We hire out small robot cells to training centres and workshops. Beginners drive them all day, the units travel often, and we need a six-axis table-top arm with a gripping hand that stands up to this.

1. Payload 2 kg, tool included, with its centre up to 100 mm beyond the tool mounting face. Reach 504 mm from shoulder axis to wrist centre.
2. It serves stations all round: 200° either way from straight ahead, and half a turn, stretched out and loaded, within 1 s.
3. Repeatability ±0.05 mm.
4. Tool mounting to ISO 9409-1-31.5-4-M5. The hand supplied picks our training part, a smooth and sometimes oily body 40 mm across, up to 0.5 kg, and its 12 mm piston. It checks that a part is there before picking.
5. Four 4 mm air lines at 6 bar and a sensor connection on the forearm. Nothing hangs loose between table and forearm.
6. It bolts to our tables, which have slots 50 mm apart for M6 screws, and takes up at most 320 x 250 mm, plugs removed.
7. It runs from our existing cabinets: six 200 V servo outputs for motors up to 100 W, with short peaks of three times rated current, and 24 V brake outputs.
8. At most 25 kg complete, so that one person can lift it.
9. Learners will run axes into the end of their travel at full speed. Nothing may break.
10. When power is cut, the arm stays where it is.
11. A replacement arm runs the programs taught on the old one.
12. It keeps its position data through six months unplugged.
13. Dry indoor use, IP30.
14. Our depot changes motors and other wear parts with hand tools.
15. 1,500 a year. Middle price: cost counts, but not ahead of working life.

The designer's answer:

**What the joints must hold**

The worst static case is the arm stretched level with 2 kg at 100 mm beyond the flange. I allow 4.5 kg for the upper arm, 2.5 for the elbow, 2.4 for the forearm and 0.7 for the wrist. About the shoulder that gives 4.5 x 0.115 + 2.5 x 0.25 + 2.4 x 0.395 + 0.7 x 0.5 + 2 x 0.674 = 3.8 kg m, or 37 N m. The elbow joint sees about 15 N m. The two wrist axes across the load see 2 kg x 9.81 x 0.17 m plus the wrist itself, about 3.5 N m.

The cabinets allow 100 W motors, which give 0.32 N m, so every joint needs a large reduction. Repeatability settles the kind. At 574 mm from shoulder to flange, 0.05 mm is 18 seconds of arc. A planetary gearbox with 3 minutes of play would let the flange move 0.5 mm. I take strain wave reducers, each with an output bearing that carries its link.

**Where the motors go**

A motor in line with its reducer is the simplest drive. At the shoulder joint, though, a 96 mm motor beyond the arm's web would stand 146 mm from the centre plane, and at the waist it would block the hollow centre that the harness needs. With toothed belts the J2 and J3 motors lie across the upper arm, between its webs, and the arm stays within 82 mm of the centre on each side. The waist motor stands upright in a box at the back of the base. The belts also give me a second ratio to choose.

| Axis | Motor | Belt x reducer | Needed, N m | Rated / peak, N m | Speed, °/s |
|---|---|---|---|---|---|
| J1 | 100 W | 2 x 50 | acceleration only | 22 / 66 | 300 |
| J2 | 100 W | 2 x 100 | 37 | 40 / 82 | 150 |
| J3 | 100 W | 1 x 100 | 15 | 21 / 54 | 300 |
| J4 | 50 W | 1.33 x 50 | 3.5 | 4.4 / 13 | 450 |
| J5 | 30 W | 1.33 x 50 | 3.5 | 4.4 / 12 | 450 |
| J6 | 30 W | 1.33 x 30 | 1.0, load 50 mm off axis | 2.6 / 7.8 | 720 |

J2 has the thinnest margin. The motor gives 0.32 x 2 x 100 at about 65 %, or 42 N m, the joint is rated at 40, and the cabinets rule out a larger motor. A higher ratio would slow an axis that is already the slowest, but it may still be needed, together with a stronger reducer, whose limit is the 40.

J6 is driven through the J5 pivot by a cross shaft and a pair of mitre gears, which keeps its motor out of the wrist. The price is that J5 turns J6 slightly, and the controller must correct for it.

**A fork at each arm joint**

The upper arm could hang on one side of the shoulder, on the reducer's bearing alone. Then the harness would have to pass the joint outside. I make it a fork, 88 mm between its faces. The reducer sits on the left, and on the right a trunnion runs in a 60 x 78 mm bearing. The trunnion's 53 mm bore is the way for the cables. The elbow is held in the same way and shares the input shaft, bearing cap and trunnion.

The links are hollow boxes with bearing seats. They cannot be milled from one block, and pressure die casting would destroy the sand cores that their insides need. Sand moulds would do, but 1,500 a year pays for steel dies. So base, shoulder, upper arm, elbow, forearm and wrist are gravity die cast in A356 round sand cores, delivered in T6 and then milled. The base cap needs no core. The dies ask for draft, mostly 1 to 1.5°, and for stock on machined faces, mostly 1 to 3 mm. Covers are 2 to 2.5 mm ABS mouldings, and one mould serves both sides of the forearm. Panel, hood, floor and motor plates are laser-cut steel sheet.

**Learners and the end of travel**

J1 turns 240° each way, 480° in all, so a fixed stop would block its range. A steel dog under the output instead drags a loose slider along a curved track in the base cap, up to a urethane buffer at 242°. With 2 kg at its flange the stretched arm brings 21 J at full speed. With the load 100 mm further out and the drive it is about 30 J. I estimate that the 30 J crush the buffer by 12 mm at 5 kN, or 15 mm at 6.5 kN if the motor keeps pushing, while the dog's two M5 screws shear at 14 kN or more. J2 meets urethane blocks at 120.5°, J3 meets pads at -1° and 161°, and J5 meets a block at 122°. J4 and J6 have no hard stops. Only the controller limits them.

**Cables and air**

J1 and J4 have hollow reducers, with guide tubes of 24 and 17 mm bore. The base harness rises through J1 and leaves through the J2 trunnion. It is plugged to the forearm harness under the upper arm's right cover, so either half can be replaced. At J2 and J3 the bundle lies in a coil about the axis, which winds and opens with the joint. Four air tubes end in a block on the forearm, with a sensor socket opposite. From there a free loop of hose and fibre serves the hand.

**Hand and mounting**

A bought parallel gripper gives 100 N at 6 bar. With oily friction of 0.15, two fingers hold 2 x 0.15 x 100 = 30 N, against 15 N for 0.5 kg at 3 g. A fibre-optic probe looks out of the left finger.

A 10 mm aluminium plate stays on the table. The foot is pushed against three pins in it and bolted with four M8. For the origins, a 4 mm pin goes through reamed holes at J1 to J5, and J6 is squared from the tool pin.

**Assembly and service**

The waist is built into its cap and lowered onto the base. Shoulder, upper arm and elbow follow. A cartridge with the input shaft enters each of the upper arm's two forks from the left and the trunnion from the right. Then come the upper arm's motors, the base harness, forearm and wrist with their motors, the second harness, the connector box and the covers. Two of the shoulder's flange screws stand under its barrel and need a ball-ended key. The driven pulleys have no rims, so a belt slips off once its motor is slid inward. At J2 and J3 the brake then no longer holds the arm, so both joints must first be locked with a 4 mm hardened pin in their origin holes, or the arm propped if a dead motor keeps it from that pose. With the pins in, the upper arm is upright and the shoulder sees no more than the elbow's 15 N m, or 15 / 0.046 = about 330 N on its pin. Across the 4 mm gap that is 330 x 4 / 6.3 = 210 MPa in bending, where hardened steel bears over 1,000. The J1 and J4 belts surround a harness, which must be drawn back first, and the J1 belt is reached from below, with the arm off its plate.

**Check against the brief**

1. Reach: met, 230 mm plus √(270² + 50²) gives 504.6 mm. Payload: not shown, as J2's rating is less than a tenth above an estimated load. If the weighed links need more than 40 N m, J2 needs a stronger reducer, and above 42 N m a higher belt ratio too. All-day running is to be tested.
2. Range: met, 240° each way. Half turn: about 0.8 s by calculation (30 J with the drive means 2.2 kg m², and 66 N m brings that to speed in 0.17 s). To be tested.
3. Repeatability: to be tested.
4. Flange: met, four M5 on 31.5 mm. Grip: a margin of two on paper, to be tested with oily parts. The piston's grip isn't shown: its groove lies 47 mm beside the jaws, whose guides must bear 4.7 N m. If the gripper's maker allows less, the piston needs a lower air pressure or the hand a stronger gripper. The probe sees a part before it is picked, not once it is gripped.
5. Air and sensor: met, all inside the arm up to the forearm, but the J1 bundle bends on about 20 mm where 22 is usual, so its path must be widened and its life is to be tested. The hand's loop is the other weak spot. It twists hard at the ends of J6 and can hang below the finger tips, so the wrist's pad needs a hose holder, not yet drawn.
6. Table: met, 273 x 200 mm with the connectors, on M6 holes 150 mm apart.
7. Cabinets: met for power, with 100, 50 and 30 W motors, 24 V brakes and peaks of three times rated current. Whether they read these encoders and correct J6 must be asked of the buyer.
8. Mass: met by estimate, 20.6 kg. For travel the shoulder has a thread, but no lock yet.
9. End stops: missed on J4 and J6. The controller keeps both within 160° each way, which leaves 40° of the turn for a fixed lug and its pad. The price is that some programs have to turn back sooner. A wrongly set J4 would still overtwist its harness, for which 200° each way is about the limit, and an overrun of J6 can tear the hand's hoses or fibre. Before release both joints need a fixed lug that meets a urethane pad sized for full speed. To be worked out are the room for them at J4, where elbow and forearm stand 1 mm apart, and the blow that the small J6 reducer can take. The model still lacks these lugs and pads. The other four stops are still to be tested.
10. Power cut: all six motors have spring-applied brakes. J2's must hold 37 / 200 = 0.19 N m. To be tested.
11. Exchange of arms: to be tested, once all pin errors are added up. At J2, 0.02 mm moves the flange 0.25 mm.
12. Position data: met on paper. Four 2 Ah cells at 0.3 mA last about 26,700 hours, against 4,400 in six months.
13. IP30: designed for, to be tested.
14. Depot service: met for motors and belts, with the detour at J1 and J4. The ball bearings are press fits, so changing them with hand tools is to be tested.
15. Cost: not costed. Working life: not shown, to be worked out for reducers and bearings.

One more point stays open: with the elbow folded beyond 105° the controller narrows J4, and leaning far back over the motor hood it keeps the elbow bent. Without these limits, leads or castings would touch, so against a wrong setting they need stops or more room.

design.py (build123d, millimetres) builds the pieces and their assembly, and ends with product, the parts list, where each made piece names the folder of its shop programs. Its other words: bodies: what moves as one, the first standing still; joins: how the copies of a body hold; joints: a tree, each at 0 in the pose drawn; stops: copies that meet at the end of a range; couples: gears, screws, belts and cables; followers: pushed along until they touch; order: each copy with the way it comes from, and how far; show: about six seconds of the product at work; stands: false if it is held, hung or bolted down; mounted: what a wall, door or bench holds; pushed: stays until it is moved on; yearly: how many are made in a year; spec: the ratings, loads, sizes and flows of such a product; drives: what moves each axis; tools: tool points with their payload; harnesses: wires and cables with their ends, holds and runs, cut to length. Part 1 of 5:

FILE: design.py
"""Six-axis table-top robot arm, 504 mm reach and 2 kg payload, on an adapter plate and with an air gripper.

Each link has a frame of its own: X forward, Y to the robot's left, Z up.
"""
import math
from collections import namedtuple
from contextlib import contextmanager
from functools import cache

from build123d import *


# ---------------------------------------------------------------- axes
SHOULDER_HEIGHT, UPPER_ARM, ELBOW_OFFSET, FOREARM, WRIST = 295, 230, 50, 270, 70
POSE = {"J1": -5.5, "J2": -15, "J3": 129.5, "J4": 0, "J5": 65.5, "J6": 0}
TRAVEL = {"J1": (-240, 240), "J2": (-120, 120), "J3": (0, 160), "J4": (-160, 160), "J5": (-120, 120), "J6": (-160, 160)}
# As the elbow folds, the controller narrows J4: beyond each of these J3 angles it stays in the span given. That keeps the sensor lead 19
# and the hose loop 10 off the upper arm, and the forearm clear of it.
J4_INTERLOCK = {105: (-35, TRAVEL["J4"][1]), 125: (-30, 45), 145: (-15, 15)}
# With J1 in this span and the arm leaning back beyond this J2 angle, the controller keeps J3 in its span, and so the elbow 5 off the motor hood
HOOD_INTERLOCK = {"J1": (-70, 60), "J2": -107, "J3": (80, TRAVEL["J3"][1])}
CENTRE, J2_AT, J3_AT, J4_AT, J5_AT = (0, 0), (0, SHOULDER_HEIGHT), (0, UPPER_ARM), (0, ELBOW_OFFSET), (FOREARM, 0)
# J1 to J5 are zeroed at these angles by a jig pin through two reamed holes, and J6 by a square from the tool's pin to the wrist's nose
ORIGIN, ORIGIN_PIN = {"J1": 0, "J2": 0, "J3": 60, "J4": 45, "J5": 0}, 4

# ---------------------------------------------------------------- shop sizes
DRAFT = 1.5
STOCK = 1.5  # on cast faces that are machined
LEAD = 0.4  # lead-in of seats and spigots
EDGE_BREAK = 0.3  # milled on the cut edges of the castings that a hand meets; they are drawn square
SKIM = 0.2  # left on a fork's cheek for the one cut that faces it for its reducer
SHIM, END_FLOAT = 0.5, 0.05  # the input shafts and the cross shaft are shimmed to this play, so that their bearings take thrust both ways
TIGHT, SMALL_TIGHT, SLIP = 0.01, 0.008, 0.01  # a journal in its ball bearing, k6, k5 or g5; the bearings have C3 play, and only one ring of each is tight
COVER_WALL = 2
SHUT_OFF = 4  # lean of a step in a cover's rim, where cavity and core meet
SEAM = 0.3  # between a cover and what lies beside it
PITCH = {3: 0.5, 4: 0.7, 5: 0.8, 6: 1, 8: 1.25}
CLEAR = {3: 3.4, 4: 4.5, 5: 5.5, 6: 6.6, 8: 9}


def polar(r, angle, at=CENTRE):
    return at[0] + r * math.cos(math.radians(angle)), at[1] + r * math.sin(math.radians(angle))


def ring(pcd, count, start=0, at=CENTRE):
    return [polar(pcd / 2, start + 360 * k / count, at) for k in range(count)]


def grid(du, dv, at=CENTRE):
    return [(at[0] + a * du / 2, at[1] + b * dv / 2) for a, b in ((1, 1), (-1, 1), (-1, -1), (1, -1))]


def shifted(points, at, turn=0):
    """Points or outline nodes, turned about their origin and moved to at."""
    c, s = polar(1, turn)
    return [(at[0] + u * c - v * s, at[1] + u * s + v * c, *rest) for u, v, *rest in points]


# ---------------------------------------------------------------- bought drive units
Motor = namedtuple("Motor", "square flange stator brake length pilot shaft shaft_length pcd screw")
BIG_MOTOR = Motor(40, 5, 50, 78, 96, 30, 8, 25, 46, 4)  # 100 W, 0.32 N m, for J1 to J3
ELBOW_MOTOR = Motor(34, 4, 39, 58, 73, 18, 5, 16, 38, 3)  # 50 W, 0.16 N m, for J4
SMALL_MOTOR = Motor(34, 4, 34, 53, 68, 18, 5, 16, 38, 3)  # 30 W, 0.095 N m, for J5 and J6
MOTOR_SCREW_LENGTH = {BIG_MOTOR: 10, ELBOW_MOTOR: 12, SMALL_MOTOR: 8}  # those of the J4 motor stand 2 beyond their lock nuts
MOTOR_KEY = (2, 1.2, 14, 14)  # on the 100 W motors: width, depth, length, place
POWER_SOCKET_Y, ENCODER_SOCKET_Y = -7, 4  # the plugs sit on a step beside the encoder
FLAT = 0.5  # depth of the flat under a set screw

Reducer = namedtuple("Reducer", "od ring ring_pcd ring_count ring_screw spline length spline_pcd spline_count spline_screw flex pilot shaft")
SIZE_25 = Reducer(110, 23, 102, 6, 5, 85, 34, 77, 8, 4, 64, 62.4, 40)
SIZE_20 = Reducer(90, 20.5, 84, 12, 3, 70, 29, 62, 12, 3, 51, 40, 10)
SIZE_17 = Reducer(80, 19, 74, 12, 3, 60, 26.5, 54, 12, 3, 44, 40, 10)
HOLLOW_17 = SIZE_17._replace(ring_count=8, spline_count=8, pilot=42.4, shaft=25)
SIZE_14 = Reducer(70, 11, 64, 8, 3, 50, 17.5, 43, 6, 3, 36, 24, 6)
DIAPHRAGM = 2.5
J1_BORE, J4_BORE = 29, 19
SHOULDER_INSET, HOLLOW_FLOAT = 1.5, 0.2  # the hollow units are open; their shafts run in a bearing of the arm at each end
J1_OUTPUT_HOLES = [polar(SIZE_25.ring_pcd / 2, a) for a in (0, 70, 110, 180, 250, 290)]
J4_OUTPUT_HOLES = [polar(HOLLOW_17.spline_pcd / 2, side + a) for side in (0, 180) for a in (-45, -22.5, 22.5, 45)]
J2_CLOCK, J3_CLOCK = 5, -7  # the bolt circles are turned clear of the cover screws

BELT_PITCH, BELT_LAND, BELT_BACK = 3, 0.38, 0.8
GROOVE_DEPTH, GROOVE_R, CREST_R, CREST_SPAN = 1.14, 0.85, 0.25, 2.32  # the 3GT groove: a round root, sloping flanks and rounded crests
Stage = namedtuple("Stage", "motor driven teeth width")
STAGES = {"J1": Stage(30, 60, 120, 6), "J2": Stage(20, 40, 92, 6), "J3": Stage(20, 20, 85, 6),
          "J4": Stage(30, 40, 74, 4), "J5": Stage(18, 24, 100, 4), "J6": Stage(18, 24, 74, 4)}
MOTOR_PULLEY = {6: (7, 1, 7), 4: (5, 0.8, 5.4)}  # by belt width: hub, rim, face
HUB_WALL = 5
Pulley = namedtuple("Pulley", "teeth bore hub hub_length screw face nose", defaults=(0,))
SET_SCREW_WAYS = ("+X", "+Y")
J1_PULLEY = Pulley(STAGES["J1"].driven, SIZE_25.shaft + 0.02, 50, 9, 4, 7)
J2_PULLEY = Pulley(STAGES["J2"].driven, 8, 17, 8, 4, 7)
J3_PULLEY = Pulley(STAGES["J3"].driven, 8, 15.5, 8, 4, 7)
J4_PULLEY = Pulley(STAGES["J4"].driven, HOLLOW_17.shaft + 0.02, 34, 7, 3.5, 7, 6)  # its nose carries the rear bearing of the guide tube
WRIST_PULLEY = Pulley(STAGES["J5"].driven, 6.02, 14, 5, 3.1, 6)
NOSE_D = 8


def pitch_radius(teeth):
    return teeth * BELT_PITCH / (2 * math.pi)


def centres(stage):
    """The distance at which the belt is taut."""
    r1, r2, c = pitch_radius(stage.driven), pitch_radius(stage.motor), 100
    for _ in range(6):
        a = math.asin((r1 - r2) / c)
        c = (stage.teeth * BELT_PITCH - math.pi * (r1 + r2) - 2 * a * (r1 - r2)) / (2 * math.cos(a))
    return c


Bearing = namedtuple("Bearing", "bore od width")
B626, B684, B686, B688, B6800 = Bearing(6, 19, 6), Bearing(4, 9, 4), Bearing(6, 13, 5), Bearing(8, 16, 5), Bearing(10, 19, 5)
B6704, B6805, B6808, B6812 = Bearing(20, 27, 4), Bearing(25, 37, 7), Bearing(40, 52, 7), Bearing(60, 78, 10)
LIP_SEAL, WRIST_SEAL, CROSS_SEAL = Bearing(10, 18, 4), Bearing(6, 15, 4), Bearing(8, 15, 3)
J1_SEAL, J4_SEAL, SEAL_GAP = Bearing(40, 47, 4), Bearing(25, 32, 4), 1  # springless grease seals outside both bearings of each hollow shaft
GREASE_WAY, PORT_THREAD = 2.5, 5.2  # each grease room has a nipple, and a vent plug that is taken out while it is filled
MITRE_MODULE, MITRE_TEETH, MITRE_FACE, MITRE_HUB, MITRE_BACK, MITRE_SCREW = 0.8, 20, 3.5, 13, 16, 13

# ---------------------------------------------------------------- adapter plate and base
PLATE_SIZE, PLATE = 200, 10
TABLE_HOLES = grid(150, 184)  # on the table's slots, 50 apart; the screws and slot nuts belong to the table
FOOT, FOOT_HEIGHT, FOOT_RELIEF, FOOT_CORNER, FOOT_PAD = 166, 20, 10, 14, (54, 58)
FOOT_HOLES = grid(135, 135)
DATUM, DATUM_PIN = 82, 6
SIDE_PIN = (-40, -DATUM - DATUM_PIN / 2)
SIDE_PAD = 36
DATUM_PINS = [(DATUM + DATUM_PIN / 2, y) for y in (-50, 50)] + [SIDE_PIN]
DRUM_R, DRUM_TOP_R, BAND_R, BAND_Z, BASE_TOP, BASE_WALL = 81, 85, 90, 120, 149, 5
BASE_FLANGE = 10  # under the cap; it freezes with the wall below it
BOX_HALF, BOX_INSIDE, BOX_TOP, BOX_ROOF_X, BOX_END, PANEL_X = 54, 46, 135, -93, -114, -158
BOX_SPLIT, PANEL_TOP, HOOD_FRONT, HOOD_KNEE = 70, 122, -99, -115  # the hood falls away under the upper arm, in one slope that clears the cells
HOOD_SCREWS, PANEL_SCREWS = [(-105, 77), (-105, 117)], [(-105, 24), (-105, 58)]
BOTTOM_SCREWS = ring(140, 4, 45) + [(-104, -49.5), (-104, 49.5)]
CAP_SCREWS, CAP_SPIGOT, CAP_SINK = ring(160, 8), 146, 3
CAP_PINS, CAP_PIN, CAP_PIN_LENGTH, CAP_PIN_PROUD = [polar(80, a) for a in (-67.5, 67.5)], 5, 12, 3.5  # they let the cap on in one position only
CAP_FLOOR, CAP_FLANGE, CAP_KNEE, CAP_TOP, CAP_BOSS_R, CAP_TOP_R = 140, 156, 175, 183, 72, 62
J1_FACE, J1_BELT, J1_MOTOR_Z = 187, 126, 109
J1_MOTOR_AT = polar(centres(STAGES["J1"]), 180)
J1_BEARINGS = (J1_FACE - SIZE_25.length + SHOULDER_INSET - B6808.width, J1_FACE - SHOULDER_INSET)
J1_SEALS = (J1_BEARINGS[0] - SEAL_GAP, J1_BEARINGS[1] + B6808.width + SEAL_GAP)
# A dog under the J1 output drags a slider along a track in the cap, up to a buffer at 242 each way. The stretched arm with its payload
# brings 21 J at full speed, which crush the buffer by 10 at 4.2 kN; the dog's two screws shear at 14 kN or more
TRACK_R, TRACK_WIDTH, TRACK_SWEEP, TRACK_FLOOR, TRACK_TOP = SIZE_25.ring_pcd / 2, 12, 164, 144.5, 155.5
J1_STOP, DOG_AT, DOG_SWEEP, DOG_HEIGHT, DOG_SEAT, DOG_SCREWS = 242, 90, 28, 7.5, 2.5, J1_OUTPUT_HOLES[1:3]
SLIDER_WIDTH, SLIDER_SWEEP, SLIDER_HEIGHT = 11.7, 14, 19
SLIDER_TRAVEL = J1_STOP - 180 + DOG_SWEEP + SLIDER_SWEEP
J1_BUFFER_WIDTH, J1_BUFFER_SWEEP = 10, TRACK_SWEEP - SLIDER_TRAVEL - SLIDER_SWEEP  # the track leaves it room to bulge
J1_BUFFER_TURNS = [DOG_AT + s * (180 - TRACK_SWEEP) for s in (1, -1)]
J1_BUFFER_SCREWS, J1_BUFFER_WEB = [polar(TRACK_R, a) for a in J1_BUFFER_TURNS], 5
J1_ORIGIN_AT, J1_ORIGIN_Z, J1_LUG = (65, -11), 176, (75, -19)
J1_PLATE_X, J1_PLATE_PITCH, J1_SLIDE = -104, 8, 1  # the motor slides so far inward to take its belt, and outward to tighten it
J1_PLATE_SCREWS = grid(J1_PLATE_PITCH, 76, (J1_PLATE_X, 0))
J1_PULLEY_TOP = J1_BELT + J1_PULLEY.face / 2 + J1_PULLEY.hub_length
SADDLE, SADDLE_BRIDGE, BASE_SADDLE, ARM_SADDLES = 7, 10, (-26, 0), [(-20, 58), (-19, 172)]  # cable tie mounts
CONNECTOR, CONNECTOR_DEPTH, CONNECTOR_SCREWS, CONNECTORS = (16, 36), 6, 47, {"CN1": (24, 39), "CN2": (-33, 39)}
CONNECTOR_FLANGE, CONTACTS = 3, {"CN1": (4.2, 4.2, 3, 8), "CN2": (2.8, 2.6, 4, 12)}  # pitches and counts
HOLDER_AT, CELL, CELL_PITCH = (19, 68), (14.5, 50), 15.5
BOARD_AT, BOARD, BOARD_THICK, BOARD_HOLES, BOARD_STAND = (-33, 95), (36, 50), 1.6, (28, 42), 8
BOARD_CORNER, CELL_PLUGS, BACKUP_PLUG = 2, [(6.5, 15 - 6.5 * k) for k in range(4)], (0, -15)
AIR_INLETS, INLET_REACH, EARTHS_AT = [(43, 18 + 14 * k) for k in range(4)], 12, [(3, 56), (-12, 56)]

# ---------------------------------------------------------------- shoulder
FLANGE_R, FLANGE_Z, FLANGE_TOP, FLANGE_PAD, SCREW_PADS = 61, 184, 191, 199, (57, 54.5)
J1_LUG_TOP = FLANGE_PAD - 1.5
COLUMN_HALF, COLUMN_WAIST, COLUMN_STEP, COLUMN_LEDGE = 40, 40, 20, 242
J2_R, SKIRT_R, SKIRT_Y = 52, 49.5, 43
# A lug under the motor box meets a buffer square on at 120.5 each way, and presses it into a seat milled in ledge and neck. The stretched arm
# with its payload brings 6.7 J, which crush it by 2.2 at 6 kN, so the arm stands by 122.7; the upper arm clears hood and castings to 123.4
J2_STOP, J2_LUG_HALF, J2_LUG_R, J2_BUFFER_R = 120.5, 10, 51.5, (52, 65)
J2_BUFFER_SCREWS, J2_BUFFER_SINK, NECK_HALF = [(-36, 249), (36, 249)], 2.5, (29, 25)
J2_BUFFER_SEAT = [(25, 251), (27, COLUMN_LEDGE - 2), (42, COLUMN_LEDGE - 2)]
SHOULDER_FLOOR, J1_GREASE, J1_VENT, J1_GREASE_Z = 203, (0, -29), (-26.5, 12), 195.5
J1_TUBE_D, J1_TUBE_FLANGE, J1_TUBE_SCREWS, J1_TUBE_BOSS = 27, (44, 3), ring(36, 4, 45), 209
INNER_WALL, INNER_BEARING, SUPPORT_Y, WAVE_WASHER = 6, 10, -39, 1  # the same in shoulder and elbow
TONGUE_HOLES, TONGUE_BAR = [(0, -5), (0, 5)], 37
SHOULDER_EARTH, ARM_EARTH, ELBOW_EARTH, FOREARM_EARTH, RING_TERMINAL = (15, SHOULDER_HEIGHT + 8), (6, 60), (14, 10), (107, -35), 0.8
SHOULDER_TONGUE_AT, ELBOW_SADDLE, ELBOW_SADDLE_TURN = (0, SHOULDER_HEIGHT - 17), (-6, -17), 145

# ---------------------------------------------------------------- upper arm
FORK, WEB, CHEEK, CHEEK_WALL, BELT_COVER, CABLE_COVER, J3_R = 44, 50, 77.5, 4, 2.5, 79, 46
FRONT_EDGE = [(*CENTRE, J2_R), (42, 167, -25), (*J3_AT, J3_R)]
LEFT_CHEEK = FRONT_EDGE + [(-26, 168, 45)]
RIGHT_CHEEK = FRONT_EDGE + [(-76, 180, -30), (20 - J2_R, 146, 20)]  # its back clears the elbow's motor cover
MOTOR_BOX = [(0, 59, 12), (35, 76, 4), (16.5, 160, 4), (0, 162, 30), (-51, 160, 7), (-51.5, 115, 10), (-29.8, 73.5, 8)]
MOTOR_ROOM = [(-16.5, 70.5, 5), (19, 70.5, 8), (19, 114, 4), (10, 157.5, 4), (-44.5, 157.5, 8), (-44.5, 112, 8), (-25.5, 75, 5)]
MOTOR_WINDOW, CORED_WINDOW = (42, 43.6, 4.2), (37, 37, 5)
WINDOW_FLOOR = WEB - BIG_MOTOR.flange - BIG_MOTOR.screw - 0.5  # the windows are milled on past the heads of the motors' screws
RUN_OUT = (150, 186)  # between these heights the cheeks are cast clear of the fork's cutter
# The elbow's two pads meet this land at J3 -1 and 161; covers and castings clear to -5 and 166
STOP_LAND, STOP_LAND_Y = [(-42, 158.5, 0), (14, 158.5, 0), (20.7, 160.7, 1), (15.4, 176, 1.5), (0, 176.5, 0), (-4, 176.4, 2), (-9, 166.9, 3), (-41, 166.3, 1.5)], -18.5
BELT_COVER_SCREWS = [(4, -45), (19, 121), (5, 269.5), (-59, 108)]
BELT_COVER_HOLE = 3.8  # it takes up the scatter of the moulding's shrinkage between the end screws
CABLE_COVER_SCREWS = [(29, 52), (7, 178), (-35, 178), (-39, 52)]
JIG_LUG = (-51, 253)
# The base harness and the forearm harness are plugged together under the cable cover
COUPLING_AT, COUPLING, COUPLING_FOOT, COUPLING_SCREWS = (-35, 115), (19, 22.5, 26), 2.5, [(-41, 93), (-41, 84)]
COUPLING_PORTS = grid(9, 9, (COUPLING_AT[0], -WEB - 13))
J2_ORIGIN_AT = (0, -46)
J2_MOTOR_AT, J3_MOTOR_AT = polar(centres(STAGES["J2"]), 92), polar(centres(STAGES["J3"]), 257, J3_AT)
ARM_PLATE = [(26, 0, 5), (16, 16, 4.5), (-27, 16, 4.5), (-27, -16, 4.5), (16, -16, 4.5)]
ARM_PLATE_SCREWS = [(26, 0), (-26, 12), (-26, -6)]
ARM_BELT = 68.5
CARTRIDGE_D, CARTRIDGE_FLANGE, CARTRIDGE_SCREWS = 56, 4.5, ring(48, 4, 45)
GREASE_PORTS, PULLEY_WINDOW = ring(25, 2), 7  # nipple and vent are reached through two holes in the J2 pulley
TRUNNION_D, TRUNNION_PILOT, TRUNNION_FLANGE, TRUNNION_SCREWS = 80, 65, 3, ring(73, 4, 45)

# ---------------------------------------------------------------- elbow
ELBOW_HALF, ELBOW_TOP, ELBOW_FRONT, ELBOW_BACK, ELBOW_UNDER = 43, 96.5, 73, -54, 4
ELBOW_SEAM, STEP_X, STEP_Z, SIDE_COVER, BACK_COVER, BACK_COVER_LOW = -30, 39.5, 52, -76, -64.5, 30
SIDE_COVER_SCREWS, BACK_COVER_SCREWS = [(60, -35), (-46, -35)], [(6, 87), (6, 39)]
ELBOW_FITTING_HOLES = [(60, -25), (60, 11)]
J4_FACE, J4_WALL, J4_BELT, J4_MOTOR_X = 50, 40, 34, 22.5
J4_MOTOR_AT = polar(centres(STAGES["J4"]), 156, J4_AT)
J4_BRACKET_AT, J4_BRACKET_HOLES = (0, J4_MOTOR_AT[1]), [(-11, 8), (8, -8)]
J4_BRACKET_SCREWS = shifted(J4_BRACKET_HOLES, J4_BRACKET_AT)
J4_PULLEY_X = J4_BELT - J4_PULLEY.face / 2 - J4_PULLEY.hub_length
J4_OUTPUT = J4_FACE + HOLLOW_17.length
J4_BEARINGS = (J4_FACE + SHOULDER_INSET - B6805.width, J4_OUTPUT - SHOULDER_INSET)
J4_SEALS = (J4_BEARINGS[0] - SEAL_GAP, J4_BEARINGS[1] + B6805.width + SEAL_GAP)
J4_CAP_D, J4_CAP_PILOT, J4_CAP_STEP, J4_O_RING_X = 46, 40, 44, 41.8  # the reducer shuts the cap in, and its O-ring keeps it from turning
J4_CAP_END = J4_FACE - 0.2  # it stands back, so that the reducer seats on the casting alone
J4_GUARD = (19.5, J4_WALL + 2, 24, 28)  # a rib that keeps the harness off the J4 pulley and belt
J3_PAD_Y, J3_PAD_Z, BACK_COVER_NOTCH = -27, 6, (-17, 48)
J3_FOLD_PAD, J3_BACK_PAD = (64, J3_PAD_Y), (J3_PAD_Y, 35)
J3_ORIGIN_AT, = shifted([(JIG_LUG[0], JIG_LUG[1] - UPPER_ARM)], CENTRE, ORIGIN["J3"] - 90)
J4_ORIGIN_R = 47.5

# ---------------------------------------------------------------- forearm
FOREARM_BACK, FOREARM_WALL_X, FOREARM_HALF, FOREARM_TOP, J5_R, FOREARM_WALL = 74, 84, 41, 46, 39, 3.5
CROWN_X, CROWN_R = 170, 500
LEFT_PRONG, RIGHT_PRONG, PRONG_WEB, CROTCH, CROTCH_FLAT, SCOOP = 29, -32, 37, 219, 14, 197
FOREARM_COVER, FOREARM_COVER_BACK, FOREARM_COVER_RISE = 53, 47, 138
FOREARM_COVER_SCREWS = [(84, 38), (84, -38), (235, 35), (235, -35)]
FOREARM_COVER_THREAD = {"+Y": 7, "-Y": 5}  # shorter in the thin right prong
WRIST_MOTOR_Y, WRIST_BELT = 34, 46
J5_MOTOR_AT, J6_MOTOR_AT = polar(centres(STAGES["J5"]), 180, J5_AT), polar(centres(STAGES["J6"]), 180, J5_AT)
WRIST_PLATE_SCREWS = [(0, 26), (0, -26)]
BLOCK_AT, BLOCK_Y, BLOCK, BLOCK_SCREWS, PORT_PITCH = (91, 0), 35, (12, 42), 50, 10
FOREARM_TONGUE_AT, FOREARM_TONGUE_Y = (110, 35), -11
J4_FLANGE_D, J4_FLANGE_X, J4_FLANGE, J4_GREASE_X, J4_GREASE_R = 60, 84.5, 4, 79.5, 21
ACCESS_HOLE, ACCESS_PLUG = 7.5, 5  # the J4 output screws and their driver pass plugged holes in the fork's crotch
SCOOP_HOLES = [(y, z) for y, z in J4_OUTPUT_HOLES if abs(z) > CROTCH_FLAT]
ACCESS_BOSS, ACCESS_BOSS_X = 10, 217  # those in the scoops start on the flat of a low cast boss
FITTING_HOLES, FITTING_HOLES_Z = [(209, -34), (209, 31)], 45
RIM_PLATE_X = -6  # a steel plate under the front screws of the J5 reducer forms the right prong's rim from here on
WRIST_FLANGE, J5_CAP_D, J5_CAP_SCREWS = 2.5, 37, ring(31, 3)
J5_TRUNNION_D, J5_TRUNNION_PILOT, J5_TRUNNION_SCREWS = 58, 43, ring(51, 4, 45)
J5_PAD, J5_PAD_LENGTH, J5_LUG_HALF, J5_LUG_R, FORK_CORNER = (224, 0), 16, 31.5, 46, 6.5  # the lugs on the wrist's right disc meet the pad at 122 each way
J5_ORIGIN_AT = (0, -32)

# ---------------------------------------------------------------- wrist and tool
WRIST_R, WRIST_HALF, RIGHT_DISC_R, LEFT_DISC_R, WRIST_WALL = 30, 19, 38.5, 37, -9.5
NOSE, NOSE_CORNER, NOSE_ROOT, NOSE_FACE, J6_PLATE, J6_FACE = 53, 14, 36, 54.5, 6, 61
J6_BODY, J6_BODY_X, J6_NECK, J6_NECK_X, J6_SCREWS = 46, 39, 20, 27, ring(55, 4, 45)
PAD_Z, PAD_HOLES, WRIST_NIPPLES = 37, grid(10, 24, (22, 0)), [(5, -12), (5, 12)]
J5_SUPPORT_Y, J5_FLOAT, GREASE_WAY_Z = 20, 0.3, 15
TOOL_D, TOOL_RECESS, TOOL_PCD, TOOL_PIN = 40, 20, 31.5, 5  # ISO 9409-1-31.5-4-M5
TOOL_HOLES, TOOL_PIN_AT = ring(TOOL_PCD, 4, 45), polar(TOOL_PCD / 2, 90)
TOOL_PIN_SLOT = (TOOL_PIN + 0.04, 0.6)  # width and radial play: the pilot centres the adapter, and the flange's pin only clocks it
TOOL_SCREWS = [polar(15, a + b) for a in (0, 180, 270) for b in (-14, 14)]
ADAPTER, ADAPTER_SEAT, ADAPTER_TONGUE = 26, 6.5, (31, 12, 7.5)
GRIPPER, GRIPPER_CAP, GRIPPER_END, GRIPPER_SINK = (46, 24), 66, 86, 6
GRIPPER_SCREWS, GRIPPER_PORTS, FITTING = [(-12, 32), (12, 32)], [(5, 36), (5, 55)], 12
JAW, JAW_OUT, JAW_ROOT, JAW_END, JAW_TRAVEL = 10, 22, 74, 109, (-3, 2)
FINGER_TOP, FINGER_END, FINGER_OUT, FINGER_BACK, FINGER_TIP = 88, 116, 31, -10, 55
WORK_D, WORK_STROKE = 40, 2.5  # the cell's cylinder bodies are clamped on the J6 axis, 0.5 before the jaws' end
# The smooth seats hold an oily part of 0.5 kg at 3 g with a margin of two; the 2 kg payload is that of the flange, tool included.
SEAT_LEAD = 1.5
FINGER_SCREWS = [(0, 94), (0, 104)]
PROBE_AT, PROBE_TIP = (26.5, 111), 21  # it looks out of the finger's flank, and the arm points it at a part before picking it
SENSOR_AT, SENSOR, SENSOR_BRACKET_SCREWS = (119, -8), (26, 32, 24), [(87, -20), (87, 8)]
HOSE_EYE_SCREW, HOSE_EYE_TURN, EYE_SPACER, EYE_FOOT = FOREARM_COVER_SCREWS[3], 30, 10, 2  # the cover's screw clamps it to the casting
HOSE_EYE, EYE_OFFSET = 12.5, 6.5
SENSOR_SCREWS = [(SENSOR_AT[0] + dx, SENSOR_AT[1] - 8) for dx in (-9, 9)]


# ================================================================ outlines, bodies and machined features
# An outline is a list of nodes (u, v, r), counter-clockwise: circles joined by their tangents; r < 0 is hollow, 0 sharp.
# Across X the coordinates are (y, z), across Y (x, z), across Z (x, y).
def point(axis, level, at):
    return Vector({"X": (level, at[0], at[1]), "Y": (at[0], level, at[1]), "Z": (at[0], at[1], level)}[axis[-1]])


def sign(way):
    return -1 if way[0] == "-" else 1


def spot(way, level, at=CENTRE, turn=0):
    """A place whose z points along way, turned from u toward v."""
    return Location(Plane(point(way, level, at), point(way, 0, polar(1, turn)), point(way, sign(way), CENTRE)))


def corners(points):
    """The outline of a polygon (u, v, fillet radius)."""
    nodes = []
    for before, (u, v, r), after in zip(points[-1:] + points[:-1], points, points[1:] + points[:1]):
        a, b = Vector(before[0] - u, before[1] - v).normalized(), Vector(after[0] - u, after[1] - v).normalized()
        turn = b.cross(a).Z
        middle = Vector(u, v) + (a + b) * (r / abs(turn))
        nodes.append((middle.X, middle.Y, math.copysign(r, turn)))
    return nodes


def box(u0, u1, v0, v1, r=0):
    (u0, u1), (v0, v1) = sorted((u0, u1)), sorted((v0, v1))
    return [(u0 + r, v0 + r, r), (u1 - r, v0 + r, r), (u1 - r, v1 - r, r), (u0 + r, v1 - r, r)]


def panel(du, dv, r=0, at=CENTRE):
    return shifted(box(-du / 2, du / 2, -dv / 2, dv / 2, r), at)


def disc(d, at=CENTRE):
    return [(*at, d / 2)]


def slot(at, width, play, turn=0):
    return shifted([(-play / 2, 0, width / 2), (play / 2, 0, width / 2)], at, turn)


def sector(radius, width, half, r):
    """A curved bar that spans half to each side of +u, with square ends and corners of radius r."""
    outer, inner = radius + width / 2, radius - width / 2
    corner = lambda at, side: (*polar(at, side * (half - math.degrees(math.asin(r / at)))), r)
    far, near = outer - r + 0.005, inner + r + 0.005
    return [corner(far, -1), (*CENTRE, outer), corner(far, 1), corner(near, 1), (*CENTRE, -inner), corner(near, -1)]


def mirrored(nodes):
    return [(-u, v, r) for u, v, r in reversed(nodes)]


def arcs(nodes, grow=0):
    """Start, middle and end of the arc at each node, and its radius, with the outline grown all round."""
    normals = [math.degrees(math.atan2(b[1] - a[1], b[0] - a[0]) - math.acos((a[2] - b[2]) / math.dist(a[:2], b[:2])))
               for a, b in zip(nodes, nodes[1:] + nodes[:1])]
    found = []
    for (u, v, r), a, b in zip(nodes, normals[-1:] + normals[:-1], normals):
        sweep = (b - a) % 360 if r > 0 else -((a - b) % 360) if r < 0 else (b - a + 180) % 360 - 180
        if r * (r + grow) > 0:
            found.append((*(polar(r + grow, a + sweep * k / 2, (u, v)) for k in range(3)), r + grow))
        else:
            found.append((*[polar((r + grow) / math.cos(math.radians(sweep / 2)), a + sweep / 2, (u, v))] * 3, 0))
    return found


def wire(nodes, axis="Z", level=0, grow=0):
    if len(nodes) == 1:
        return Wire.make_circle(nodes[0][2] + grow, Plane(spot(axis[-1], level, nodes[0], 100)))
    edges, bends = [], arcs(nodes, grow)
    for (*three, r), following in zip(bends, bends[1:] + bends[:1]):
        if r:
            edges.append(Edge.make_three_point_arc(*(point(axis, level, p) for p in three)))
        edges.append(Edge.make_line(point(axis, level, three[2]), point(axis, level, following[0])))
    return Wire(edges)


def sketch(nodes, axis="Z", level=0, grow=0):
    return Face(wire(nodes, axis, level, grow))


def prism(nodes, axis, start, end, grow=0):
    return Solid.extrude(sketch(nodes, axis, start, grow), point(axis, end - start, CENTRE))


def lofted(nodes, axis, *sections):
    """A body through sections (level, grow) of one outline."""
    return Solid.make_loft([wire(nodes, axis, level, grow) for level, grow in sections], ruled=True)


def drafted(nodes, axis, start, end, parting=0, grow=0, draft=DRAFT):
    """A body that has its outline at the parting and falls away from it."""
    levels = [start, parting, end] if min(start, end) < parting < max(start, end) else [start, end]
    return lofted(nodes, axis, *((level, grow - abs(level - parting) * math.tan(math.radians(draft))) for level in levels))


def softened(body, radius, *ways):
    """The body with the edges of its outermost faces rounded."""
    for way in ways:
        body = body.fillet(radius, body.faces().sort_by(Axis((0, 0, 0), point(way, sign(way), CENTRE)))[-1].edges())
    return body


def spun(profile, place=Location()):
    """A body of revolution through points (r, z)."""
    return Solid.revolve(Face(Wire.make_polygon([(-0.6 * r, 0.8 * r, z) for r, z in profile])), 360, Axis.Z).moved(place)


def stocked(low, high, reach):
    """The section (along the pull, across) of a cast slab between two machined faces, with stock and draft."""
    rise = reach * math.tan(math.radians(1))
    return [(-reach, low - 1, 0), (0, low - 1 - rise, 0), (reach, low - 1, 0), (reach, high + 1, 0), (0, high + 1 + rise, 0), (-reach, high + 1, 0)]


def swapped(nodes):
    return [(v, u, r) for u, v, r in reversed(nodes)]


# A machined feature is cut from way, between the levels top and floor.
Cut = namedtuple("Cut", "kind name way top floor shape d fit through", defaults=(None, 0, False, 0))


def face(name, way, level):
    return Cut("face", name, way, level + 8 * sign(way), level)


def pocket(name, way, top, floor, nodes):
    return Cut("pocket", name, way, top, floor, nodes)


def boss(name, way, top, floor, nodes, fit=False):
    return Cut("boss", name, way, top, floor, nodes, 0, fit)


def bore(name, way, top, floor, at, d, fit=False):
    return Cut("bore", name, way, top, floor, [at], d, fit)


def seat(name, way, top, floor, at, d):
    """A fine-bored seat, IT7, with a lead-in."""
    return bore(name, way, top, floor, at, d, True)


def line_bored(name, way, top, floor, points, d):
    """The last cut of a seat, taken through the seat across the fork."""
    return Cut("line_bore", name, way, top, floor, points, d)


def swept(name, way, level, width, points, d, through):
    """A face cut in one pass by a disc cutter that comes in through a smaller bore; a negative width faces the back of a wall."""
    return Cut("sweep", name, way, *sorted((level, level + width * sign(way)), reverse=sign(way) > 0), points, d, through=through)


def funnel(name, way, top, size, at, d):
    return Cut("funnel", name, way, top, top - size * sign(way), [at], d)


def track(name, top, floor, radius, start, end, width):
    """A curved groove about Z."""
    return Cut("track", name, "+Z", top, floor, [polar(radius, a) for a in (start, (start + end) / 2, end)], width)


def drilled(name, way, top, floor, points, d):
    return Cut("drill", name, way, top, floor, points, d)


def sunk(name, way, top, floor, points, d):
    return Cut("sink", name, way, top, floor, points, d)


def reamed(name, way, top, floor, points, d):
    return Cut("ream", name, way, top, floor, points, d)


def tapped(name, way, top, depth, points, d):
    return Cut("tap", name, way, top, top - depth * sign(way), points, d)


def pilot_hole(cut):
    """Diameter and extra depth of the drill that goes before a tap or reamer."""
    return (round(cut.d - PITCH[cut.d] + 0.01, 1), 3 * PITCH[cut.d]) if cut.kind == "tap" else (round(cut.d - 0.2, 1), 1)


def removed(cut):
    """The bodies that a feature takes away."""
    depth, r, everything = abs(cut.top - cut.floor), cut.d / 2, panel(900, 900)
    if cut.kind in ("face", "pocket"):
        return [prism(cut.shape or everything, cut.way, cut.top, cut.floor)]
    if cut.kind == "boss" and cut.fit:
        r = cut.shape[0][2]
        return [spun([(r - LEAD, 0), (r, -LEAD), (r, -depth), (300, -depth), (300, 0)], spot(cut.way, cut.top, cut.shape[0]))]
    if cut.kind == "boss":
        return [prism(everything, cut.way, cut.top, cut.floor).cut(prism(cut.shape, cut.way, cut.top, cut.floor))]
    if cut.kind == "track":
        centre_line = Wire([Edge.make_three_point_arc(*(point(cut.way, cut.floor, at) for at in cut.shape))])
        return [Solid.extrude(Face(centre_line.offset_2d(r)), (0, 0, depth))]
    profile = [(r + LEAD, 0), (r, -LEAD), (r, -depth)] if cut.fit else [(r + depth * (cut.kind == "funnel"), 0), (r, -depth)]
    if cut.kind in ("tap", "ream"):
        d, more = pilot_hole(cut)
        profile += [(d / 2, -depth), (d / 2, -depth - more)]
    tip = profile[-1][0] * math.tan(math.radians(20)) * (cut.kind in ("tap", "ream", "drill"))
    return [spun([(0, 0), *profile, (0, profile[-1][1] - tip)], spot(cut.way, cut.top, at)) for at in cut.shape]


def machine(cuts):
    """Cuts the features from the part that is being built."""
    for cut in cuts:
        add(removed(cut), mode=Mode.SUBTRACT, clean=cut is cuts[-1])


def threads(cuts):
    return [{"male": False, "d": c.d, "pitch": PITCH[c.d], "from": point(c.way, c.top, at), "to": point(c.way, c.floor, at)}
            for c in cuts if c.kind == "tap" for at in c.shape]


# A turned piece: its first z, then outside and inside steps (diameter, up to z), and outside grooves (root, from, to).
Turned = namedtuple("Turned", "start outside inside grooves edge", defaults=((), (), 0.3))


def contour(shape, inside=False):
    """Points (r, z) along the outside or the bore, with the edges chamfered where the step is high enough."""
    steps, s, points, z = shape.inside if inside else shape.outside, -1 if inside else 1, [], shape.start
    for k, (d, end) in enumerate(steps):
        first, last = (n in (-1, len(steps)) or s * (d - steps[n][0]) > 2.5 * shape.edge for n in (k - 1, k + 1))
        points += [(d / 2 - s * shape.edge, z), (d / 2, z + shape.edge)] if first else [(d / 2, z)]
        points += [(d / 2, end - shape.edge), (d / 2 - s * shape.edge, end)] if last else [(d / 2, end)]
        z = end
    return points or [(0, shape.start), (0, shape.outside[-1][1])]


def turned(shape, cuts=()):
    with BuildPart() as piece:
        with BuildSketch(Plane.XZ):
            Polygon(*contour(shape), *reversed(contour(shape, inside=True)), align=None)
            for root, start, end in shape.grooves:
                with Locations((root / 2, start)):
                    Rectangle(root, end - start, align=Align.MIN, mode=Mode.SUBTRACT)
        revolve(axis=Axis.Z)
        machine(cuts)
    return piece.part


# A sheet piece lies on z = 0. A flap folds up beyond the edge from a to b, which has the flat on its left;
# the flap's own u runs from b toward a, and its v away from the end of the bend.
Sheet = namedtuple("Sheet", "t outline holes flaps cuts", defaults=((), ()))
Flap = namedtuple("Flap", "a b angle outline holes", defaults=((),))


def folded(sheet):
    t = radius = sheet.t
    with BuildPart() as piece:
        extrude(Face(wire(sheet.outline), [wire(h) for h in sheet.holes]), t, dir=(0, 0, 1))
        for flap in sheet.flaps:
            a, b = Vector(flap.a), Vector(flap.b)
            hinge = Axis(b + (0, 0, t + radius), a - b)
            add(Solid.revolve(Face(Wire.make_polygon([a, b, b + (0, 0, t), a + (0, 0, t)])), flap.angle, hinge))
            leaf = Solid.extrude(Face(wire(flap.outline), [wire(h) for h in flap.holes]), (0, 0, t))
            add(leaf.moved(Location(Plane(b, a - b, (0, 0, 1)))).rotate(hinge, flap.angle))
        machine(sheet.cuts)
    return piece.part


def cast(body, core, cuts):
    with BuildPart() as casting:
        add(body)
        if core:
            add(core, mode=Mode.SUBTRACT)
        machine(cuts)
    return casting.part


def ring_holes(size, at=CENTRE, clock=0):
    return J1_OUTPUT_HOLES if size is SIZE_25 else ring(size.ring_pcd, size.ring_count, 180 / size.ring_count + clock, at)


def spline_holes(size, at=CENTRE):
    return J4_OUTPUT_HOLES if size is HOLLOW_17 else ring(size.spline_pcd, size.spline_count, 180 / size.spline_count, at)


def motor_holes(motor, at=CENTRE):
    return ring(motor.pcd, 2, 45, at)


# ================================================================ cast links
def base_body():
    edge, rail, under = FOOT / 2 + 2, FOOT_PAD[0] - 3, FOOT_RELIEF - 3.5
    foot = corners([(-edge, -3.5, 0), (-rail, -3.5, 0), (-rail, under, 0), (rail, under, 0), (rail, -3.5, 0), (edge, -3.5, 0),
                    (edge, FOOT_HEIGHT + 3, 4), (-edge, FOOT_HEIGHT + 3, 4)])
    with BuildPart() as body:
        add(drafted(foot, "Y", -edge, edge))
        add(prism(panel(FOOT + 6, FOOT, FOOT_CORNER + 2), "Z", -10, 40), mode=Mode.INTERSECT)
        add(spun([(0, 15), (DRUM_R, 15), (DRUM_TOP_R, BAND_Z - 1), (BAND_R, BAND_Z + 1), (BAND_R, BASE_TOP + 1), (74.8, BASE_TOP + STOCK),
                  (74.8, BASE_TOP + 5.7), (0, BASE_TOP + 7)]))  # with a collar for the first clamping
        add(drafted(box(BOX_END, -50, under + 0.5, BOX_TOP), "Y", -BOX_HALF, BOX_HALF))
    return body.part


def base_core():
    under = BASE_TOP - BASE_FLANGE
    with BuildPart() as core:
        add(prism(panel(70, 2 * BOX_INSIDE, 4, (-123, 0)), "Z", -15, J1_MOTOR_Z + 10))
        add(prism(box(-158, BOX_ROOF_X, -BOX_INSIDE, BOX_INSIDE, 4), "Z", J1_MOTOR_Z, BOX_TOP + 20))
        add(prism(box(-40, 40, FOOT_HEIGHT, J1_BELT + 5, 6), "X", -100, -50))  # way for belt and harness
        add(prism(panel(FOOT + 30, 2 * FOOT_PAD[1] - 5, 4), "Z", -15, FOOT_RELIEF - STOCK))
        for side in (-1, 1):  # ledges for the motor plate
            add(prism(box(side * 31, side * 60, J1_MOTOR_Z - 8, J1_MOTOR_Z + STOCK, 1), "X", BOX_END - 5, -60), mode=Mode.SUBTRACT)
        add(spun([(0, -25), (60, -25), (62, FOOT_HEIGHT), (DRUM_R - BASE_WALL - 3, FOOT_HEIGHT + 1), (DRUM_R - BASE_WALL, FOOT_HEIGHT + 5),
                  (DRUM_TOP_R - BASE_WALL, BAND_Z + 1), (BAND_R - 6, BAND_Z + 7), (BAND_R - 6, under - 1.5), (BAND_R - 7.5, under),
                  (CAP_SPIGOT / 2 - STOCK, under + 0.5), (CAP_SPIGOT / 2 - STOCK, BASE_TOP + 25), (0, BASE_TOP + 25)]))
    return core.part


BASE_CUTS = [
    face("feet", "-Z", 0),
    pocket("relief along", "-Z", 0, FOOT_RELIEF, box(-135, 105, -FOOT_PAD[1], FOOT_PAD[1], 11)),
    pocket("relief across", "-Z", 0, FOOT_RELIEF, box(-FOOT_PAD[0], FOOT_PAD[0], -105, 105, 11)),
    pocket("datum edge", "-Z", FOOT_RELIEF, FOOT_HEIGHT + 4, box(DATUM, DATUM + 20, -FOOT_PAD[1], FOOT_PAD[1], 4.5)),
    pocket("side datum", "-Z", FOOT_RELIEF, FOOT_HEIGHT + 4, box(SIDE_PIN[0] - 12, SIDE_PIN[0] + 12, -DATUM - 20, -DATUM, 4.5)),
    pocket("side pad", "-Z", FOOT_RELIEF, FOOT_HEIGHT + 4, box(-SIDE_PAD / 2, SIDE_PAD / 2, DATUM, DATUM + 20, 4.5)),
    tapped("bottom plate screws", "-Z", FOOT_RELIEF, 7, BOTTOM_SCREWS, 3),
    drilled("foot bolts", "-Z", 0, FOOT_HEIGHT + 3, FOOT_HOLES, CLEAR[8]),
    face("cap face", "+Z", BASE_TOP),
    seat("cap seat", "+Z", BASE_TOP, BASE_TOP - 15, CENTRE, CAP_SPIGOT),
    pocket("motor ledges", "+Z", J1_MOTOR_Z + 3, J1_MOTOR_Z, box(-130, BOX_ROOF_X - 0.3, 0.5 - BOX_INSIDE, BOX_INSIDE - 0.5, 4.5)),
    tapped("motor plate screws", "+Z", J1_MOTOR_Z, 9.5, J1_PLATE_SCREWS, 4),
    tapped("cap screws", "+Z", BASE_TOP, BASE_FLANGE + 1.5, CAP_SCREWS, 4),
    drilled("vents under the dowels", "+Z", BASE_TOP, BASE_TOP - BASE_FLANGE - 0.5, CAP_PINS, CAP_PIN - 0.2),
    reamed("cap dowels", "+Z", BASE_TOP, BASE_TOP + CAP_PIN_PROUD - CAP_PIN_LENGTH, CAP_PINS, CAP_PIN),
    *[pocket("bolt seat", way, s * FOOT / 2, s * 59, box(e * 55, e * 95, FOOT_HEIGHT, FOOT_HEIGHT + 12, 4.5)) for way, s in (("+Y", 1), ("-Y", -1)) for e in (-1, 1)],
    *[tapped("cover screws", way, sign(way) * BOX_HALF, 9, HOOD_SCREWS + PANEL_SCREWS, 3) for way in ("+Y", "-Y")],
]


def make_base():
    return cast(base_body(), base_core(), BASE_CUTS)


def base_cap_body():
    well, floor = SIZE_25.od / 2 + 1.5, TRACK_TOP + STOCK
    with BuildPart() as body:
        with BuildSketch(Plane.XZ):
            add(sketch(corners([
                (0, CAP_FLOOR - STOCK, 0), (CAP_SPIGOT / 2 + 1, CAP_FLOOR - STOCK, 0), (CAP_SPIGOT / 2 + 2, BASE_TOP - STOCK, 0), (BAND_R, BASE_TOP - STOCK, 0),
                (BAND_R - 0.3, CAP_FLANGE, 1.5), (CAP_BOSS_R, CAP_FLANGE, 3), (CAP_BOSS_R - 1, CAP_KNEE, 3), (CAP_TOP_R - STOCK, CAP_TOP + STOCK, 0),
                (well + 0.5, CAP_TOP + STOCK, 0), (well - 0.5, floor, 4), (0, floor, 0)])))
        revolve(axis=Axis.Z)
    return body.part

BASE_CAP_CUTS = [
    face("underside", "-Z", CAP_FLOOR),
    boss("spigot", "-Z", CAP_FLOOR, BASE_TOP, disc(CAP_SPIGOT - 0.15), True),
    drilled("reducer screws", "-Z", CAP_FLOOR, CAP_FLANGE + 1, spline_holes(SIZE_25), CLEAR[4]),
    drilled("cap screws", "-Z", BASE_TOP, CAP_FLANGE + 1, CAP_SCREWS, CLEAR[4]),
    reamed("dowels", "-Z", BASE_TOP, BASE_TOP + CAP_PIN_PROUD + 0.3, CAP_PINS, CAP_PIN + 0.02),
    tapped("buffer screws", "-Z", CAP_FLOOR, TRACK_FLOOR - CAP_FLOOR + 1.5, J1_BUFFER_SCREWS, 3),
    face("rim", "+Z", CAP_TOP),
    bore("room for the stop dog", "+Z", CAP_TOP, TRACK_TOP, CENTRE, 2 * TRACK_R + TRACK_WIDTH + 2),
    bore("shaft passage", "+Z", TRACK_TOP, CAP_FLOOR - 0.5, CENTRE, J1_SEAL.bore + 2),
    seat("reducer seat", "+Z", TRACK_TOP, J1_FACE - SIZE_25.length, CENTRE, SIZE_25.spline),
    seat("input bearing seat", "+Z", J1_FACE - SIZE_25.length, J1_BEARINGS[0], CENTRE, B6808.od),
    bore("relief for the inner ring", "+Z", J1_BEARINGS[0], J1_SEALS[0], CENTRE, B6808.od - 2),
    seat("seal seat", "+Z", J1_SEALS[0], J1_SEALS[0] - J1_SEAL.width, CENTRE, J1_SEAL.od),
    track("track of the stop slider", TRACK_TOP, TRACK_FLOOR, TRACK_R, J1_BUFFER_TURNS[0], J1_BUFFER_TURNS[1] + 360, TRACK_WIDTH),
    pocket("notch for the origin pin", "+Z", CAP_TOP, J1_ORIGIN_Z, slot(polar(5, 0, J1_ORIGIN_AT), 9, 10)),
    reamed("J1 origin pin", "+Z", J1_ORIGIN_Z, J1_ORIGIN_Z - 6, [J1_ORIGIN_AT], ORIGIN_PIN),
    sunk("screw heads", "+Z", CAP_FLANGE + 1, CAP_FLANGE - CAP_SINK, CAP_SCREWS, 8),
]


def make_base_cap():
    return cast(base_cap_body(), None, BASE_CAP_CUTS)


COLUMN = [(COLUMN_WAIST, FLANGE_TOP - 2, 0), (COLUMN_WAIST + 100, 203, -100), (*J2_AT, J2_R), (-COLUMN_WAIST - 100, 203, -100), (-COLUMN_WAIST, FLANGE_TOP - 2, 0)]


def shoulder_body():
    ledge = corners([(-39, FLANGE_TOP - 2, 0), (39, FLANGE_TOP - 2, 0), (41, COLUMN_LEDGE, 4), (NECK_HALF[0], COLUMN_LEDGE, 2), (NECK_HALF[1], 262, 0),
                     (-NECK_HALF[1], 262, 0), (-NECK_HALF[0], COLUMN_LEDGE, 2), (-41, COLUMN_LEDGE, 4)])
    with BuildPart() as body:
        add(softened(drafted(COLUMN, "Y", -COLUMN_HALF, COLUMN_STEP), 2, "+Y", "-Y"))
        add(softened(drafted(ledge, "Y", 0, COLUMN_HALF), 1.5, "+Y"))
        add(drafted(disc(2 * SKIRT_R, J2_AT), "Y", 10, SKIRT_Y + STOCK, parting=10))
        add(spun([(0, FLANGE_Z - 5), (FLANGE_R, FLANGE_Z - STOCK), (FLANGE_R, FLANGE_TOP - 1.5), (FLANGE_R - 1.5, FLANGE_TOP), (30, FLANGE_TOP + 5), (0, FLANGE_TOP + 5)]))
        with BuildPart():  # pads under the screws
            add(drafted(box(-SCREW_PADS[0], SCREW_PADS[0], FLANGE_Z + 2, FLANGE_PAD + STOCK), "Y", -20, 20))
            add(drafted(box(-25, 25, FLANGE_Z + 2, FLANGE_PAD + 2.5), "Y", -SCREW_PADS[1], SCREW_PADS[1]))
        with BuildPart():  # lug for the origin pin
            add(drafted(box(30, J1_LUG[0], FLANGE_Z + 0.5, J1_LUG_TOP, 2), "Y", -COLUMN_HALF - 1, 0))
            add(prism(sharp((20, 5), (20, -52), (40, -52), J1_LUG, (J1_LUG[0] + 5, 5)), "Z", FLANGE_Z, FLANGE_PAD), mode=Mode.INTERSECT)
    return body.part


J1_BEARING_TOP = J1_BEARINGS[1] + B6808.width + HOLLOW_FLOAT


def shoulder_core():
    with BuildPart() as core:
        add(softened(prism(COLUMN, "Y", SUPPORT_Y + 14, COLUMN_STEP - 8.5, -6), 3, "+Y", "-Y"))
        add(prism(disc(68, J2_AT), "Y", INNER_WALL - STOCK, COLUMN_STEP), mode=Mode.SUBTRACT)
        add(prism(disc(78, J2_AT), "Y", INNER_WALL + 1, COLUMN_STEP), mode=Mode.SUBTRACT)
        add(softened(prism(panel(64, 66, 6), "Z", FLANGE_TOP + 5, COLUMN_LEDGE - 7), 3, "+Z", "-Z"))
        add(prism(disc(69, J2_AT), "Y", -COLUMN_HALF - 25, -10))
        add(prism(panel(100, 100), "Z", FLANGE_Z, SHOULDER_FLOOR), mode=Mode.SUBTRACT)
        add(softened(prism(disc(J1_TUBE_FLANGE[0] + 10), "Z", FLANGE_Z, J1_TUBE_BOSS), 2, "+Z"), mode=Mode.SUBTRACT)
        add(prism(disc(J1_TUBE_D - 4), "Z", J1_FACE, J1_TUBE_BOSS + 5))
        add(prism(disc(J1_TUBE_FLANGE[0] - 2), "Z", FLANGE_Z - 30, SHOULDER_FLOOR - 2))
    return core.part


def joint_cuts(size, at, left, right, anchors):
    """Seats for a reducer on the left and a support bearing on the right, as shoulder and elbow have them."""
    floor, bearing = FORK - size.ring - 1, SUPPORT_Y + B6812.width
    return [
        bore("room for the reducer", "+Y", left, floor, at, size.od + 1.5),
        seat("reducer seat", "+Y", floor, FORK - size.length, at, size.spline),
        seat("input bearing seat", "+Y", FORK - size.length, INNER_BEARING, at, B688.od - TIGHT),
        sunk("relief for the inner ring", "+Y", INNER_BEARING, INNER_BEARING - 1, [at], 13),
        drilled("reducer screws", "+Y", FORK - size.length, INNER_WALL - 2, spline_holes(size, at), CLEAR[3]),
        seat("support bearing seat", "-Y", right, bearing, at, B6812.od - 2 * TIGHT),
        bore("cable mouth", "-Y", bearing, bearing + 6, at, 72),
        bore("face for the screw heads", "-Y", INNER_WALL - 3, INNER_WALL, at, size.spline_pcd + 7),
        tapped("harness anchor screws", "-Y", INNER_WALL, 5.8, anchors, 3),
    ]


def grease_port(way, top, at, end):
    return [tapped("grease port", way, top, PORT_THREAD, [at], 4), drilled("grease way", way, top, end + 0.2 * sign(way), [at], GREASE_WAY)]


J1_PORTS = {"-Y": (-SCREW_PADS[1], (J1_GREASE[0], J1_GREASE_Z), J1_GREASE[1]), "-X": (-SCREW_PADS[0], (J1_VENT[1], J1_GREASE_Z), J1_VENT[0])}
J1_TUBE = Turned(J1_BELT - 8, [(J1_TUBE_D, SHOULDER_FLOOR - J1_TUBE_FLANGE[1]), (J1_TUBE_FLANGE[0], SHOULDER_FLOOR), (J1_TUBE_D - 0.05, J1_TUBE_BOSS + 2)],
                 [(24, J1_TUBE_BOSS + 2)], edge=0.5)
J1_TUBE_CUTS = [drilled("screws", "+Z", SHOULDER_FLOOR, SHOULDER_FLOOR - J1_TUBE_FLANGE[1] - 0.5, J1_TUBE_SCREWS, CLEAR[3])]
BUFFER_POCKET = corners([(*at, 3.5) for at in (*J2_BUFFER_SEAT[:2], (J2_R, J2_BUFFER_SEAT[1][1]), (J2_R, J2_BUFFER_SEAT[0][1] + 19.5))])
SHOULDER_CUTS = [
    face("flange", "-Z", FLANGE_Z),
    seat("seat on the J1 output", "-Z", FLANGE_Z, J1_FACE, CENTRE, SIZE_25.od),
    seat("input bearing seat", "-Z", J1_FACE, J1_BEARING_TOP, CENTRE, B6808.od),
    bore("relief for the inner ring", "-Z", J1_BEARING_TOP, J1_SEALS[1], CENTRE, B6808.od - 2),
    seat("seal seat", "-Z", J1_SEALS[1], J1_SEALS[1] + J1_SEAL.width, CENTRE, J1_SEAL.od),
    bore("recess for the guide tube", "-Z", J1_SEALS[1] + J1_SEAL.width, SHOULDER_FLOOR, CENTRE, J1_TUBE_FLANGE[0] + 1),
    seat("guide tube seat", "-Z", SHOULDER_FLOOR, J1_TUBE_BOSS + 1, CENTRE, J1_TUBE_D),
    tapped("guide tube screws", "-Z", SHOULDER_FLOOR, J1_TUBE_BOSS - SHOULDER_FLOOR + 1.5, J1_TUBE_SCREWS, 3),
    drilled("grease ways", "-Z", J1_FACE, J1_GREASE_Z + 1.5, [J1_GREASE, J1_VENT], 2),
    bore("flank of the origin lug", "-Z", FLANGE_Z, FLANGE_PAD, (J1_LUG[0], 6), 27),
    reamed("J1 origin pin", "-Z", FLANGE_Z, FLANGE_PAD, shifted([J1_ORIGIN_AT], CENTRE, -ORIGIN["J1"]), ORIGIN_PIN),
    drilled("flange screws", "-Z", J1_FACE, FLANGE_PAD + 3, J1_OUTPUT_HOLES, CLEAR[5]),
    bore("skirt", "+Y", SKIRT_Y + 2, SKIRT_Y, J2_AT, 2 * SKIRT_R + 2),
    *joint_cuts(SIZE_20, J2_AT, SKIRT_Y, -COLUMN_HALF, shifted(TONGUE_HOLES, SHOULDER_TONGUE_AT, -90) + [SHOULDER_EARTH]),
    *[pocket("buffer seat", "+Y", COLUMN_HALF, COLUMN_STEP, outline) for outline in (BUFFER_POCKET, mirrored(BUFFER_POCKET))],
    tapped("buffer screws", "+Y", COLUMN_STEP, 11, J2_BUFFER_SCREWS, 4),
    tapped("transport lock", "+Y", COLUMN_HALF, 8, [(0, 239)], 5),
    reamed("J2 origin pin", "-Y", -COLUMN_HALF, 6 - COLUMN_HALF, shifted([J2_ORIGIN_AT], J2_AT, -ORIGIN["J2"]), ORIGIN_PIN),
    *[cut for way, (top, at, end) in J1_PORTS.items() for cut in grease_port(way, top, at, end)],
    *[pocket("screw pad", way, sign(way) * 56, sign(way) * 41, box(-35, 35, FLANGE_PAD, FLANGE_PAD + 14, 5.5)) for way in ("+Y", "-Y")],
    *[pocket("screw pad", way, sign(way) * 58, sign(way) * 42, box(-30, 30, FLANGE_PAD, FLANGE_PAD + 14, 5.5)) for way in ("+X", "-X")],
]


def shoulder_blank():
    with BuildPart() as blank:
        add(shoulder_body())
        add(drafted(disc(SIZE_20.od - 2, J2_AT), "Y", SKIRT_Y + 2, FORK - SIZE_20.ring + 1, SKIRT_Y + 2, draft=3), mode=Mode.SUBTRACT)
        add(drafted(disc(SIZE_20.spline - 2, J2_AT), "Y", 30, FORK - SIZE_20.length + STOCK, 30, draft=3), mode=Mode.SUBTRACT)
    return blank.part


def make_shoulder():
    return cast(shoulder_blank(), shoulder_core(), SHOULDER_CUTS)


def upper_arm_body():
    with BuildPart() as body:
        with BuildPart():
            add(prism(LEFT_CHEEK, "Y", FORK - 5, CHEEK + 5))
            add(prism(stocked(FORK, CHEEK, 75), "Z", -60, 290), mode=Mode.INTERSECT)
        with BuildPart():
            add(prism(RIGHT_CHEEK, "Y", -WEB - 5, -FORK + 5))
            add(prism(stocked(-WEB, -FORK, 60), "Z", -60, 290), mode=Mode.INTERSECT)
        add(drafted(box(-FORK - SEAM, FORK + SEAM, *RUN_OUT, 1), "X", -80, 60, draft=-1), mode=Mode.SUBTRACT)
        add(prism(corners(MOTOR_BOX), "Y", -FORK - 2, FORK + 2))
        with BuildPart():
            add(prism(corners(STOP_LAND), "Y", -FORK - 2, 0))
            add(drafted(box(-WEB, STOP_LAND_Y, *RUN_OUT), "X", -50, 30), mode=Mode.INTERSECT)
        add(drafted(panel(10, 14, 2, (FORK + 6, JIG_LUG[1])), "X", -32, JIG_LUG[0] - 6, parting=-32))  # lug for the origin pin
        with BuildPart():  # the J2 stop lug, with flanks that point at the axis
            add(prism(corners(symmetric([(*polar(J2_LUG_R + 1.2, 90 - J2_LUG_HALF), 1), (*polar(68, 90 - J2_LUG_HALF), 0)]) + [(0, J2_LUG_R, 0)]), "Y", COLUMN_STEP, WEB))
            add(drafted(box(COLUMN_STEP + 1.5, FORK + 3, 40, 80), "X", -20, 20), mode=Mode.INTERSECT)
    return body.part


def upper_arm_core():
    with BuildPart() as core:
        add(softened(prism(LEFT_CHEEK, "Y", WEB + STOCK, CHEEK + 25, -CHEEK_WALL), 2, "-Y"))
        for at, toward in zip(BELT_COVER_SCREWS, (275, 12, 83, 187)):
            add(prism([(*at, 4), (*polar(9, toward, at), 6)], "Y", WEB, CHEEK + 30), mode=Mode.SUBTRACT)
        add(prism(corners(MOTOR_ROOM), "Y", -WEB - 25, FORK - 2))
        add(prism(box(-6, 11, 150, 169, 5), "Y", 5 - FORK, STOP_LAND_Y - 6))  # under the stop land
        add([prism(panel(*CORED_WINDOW, at), "Y", FORK - 3, WEB + 5) for at in (J2_MOTOR_AT, J3_MOTOR_AT)])
    return core.part


ARM_JOINTS = ((CENTRE, SIZE_20, J2_CLOCK, J2_MOTOR_AT), (J3_AT, SIZE_17, J3_CLOCK, J3_MOTOR_AT))
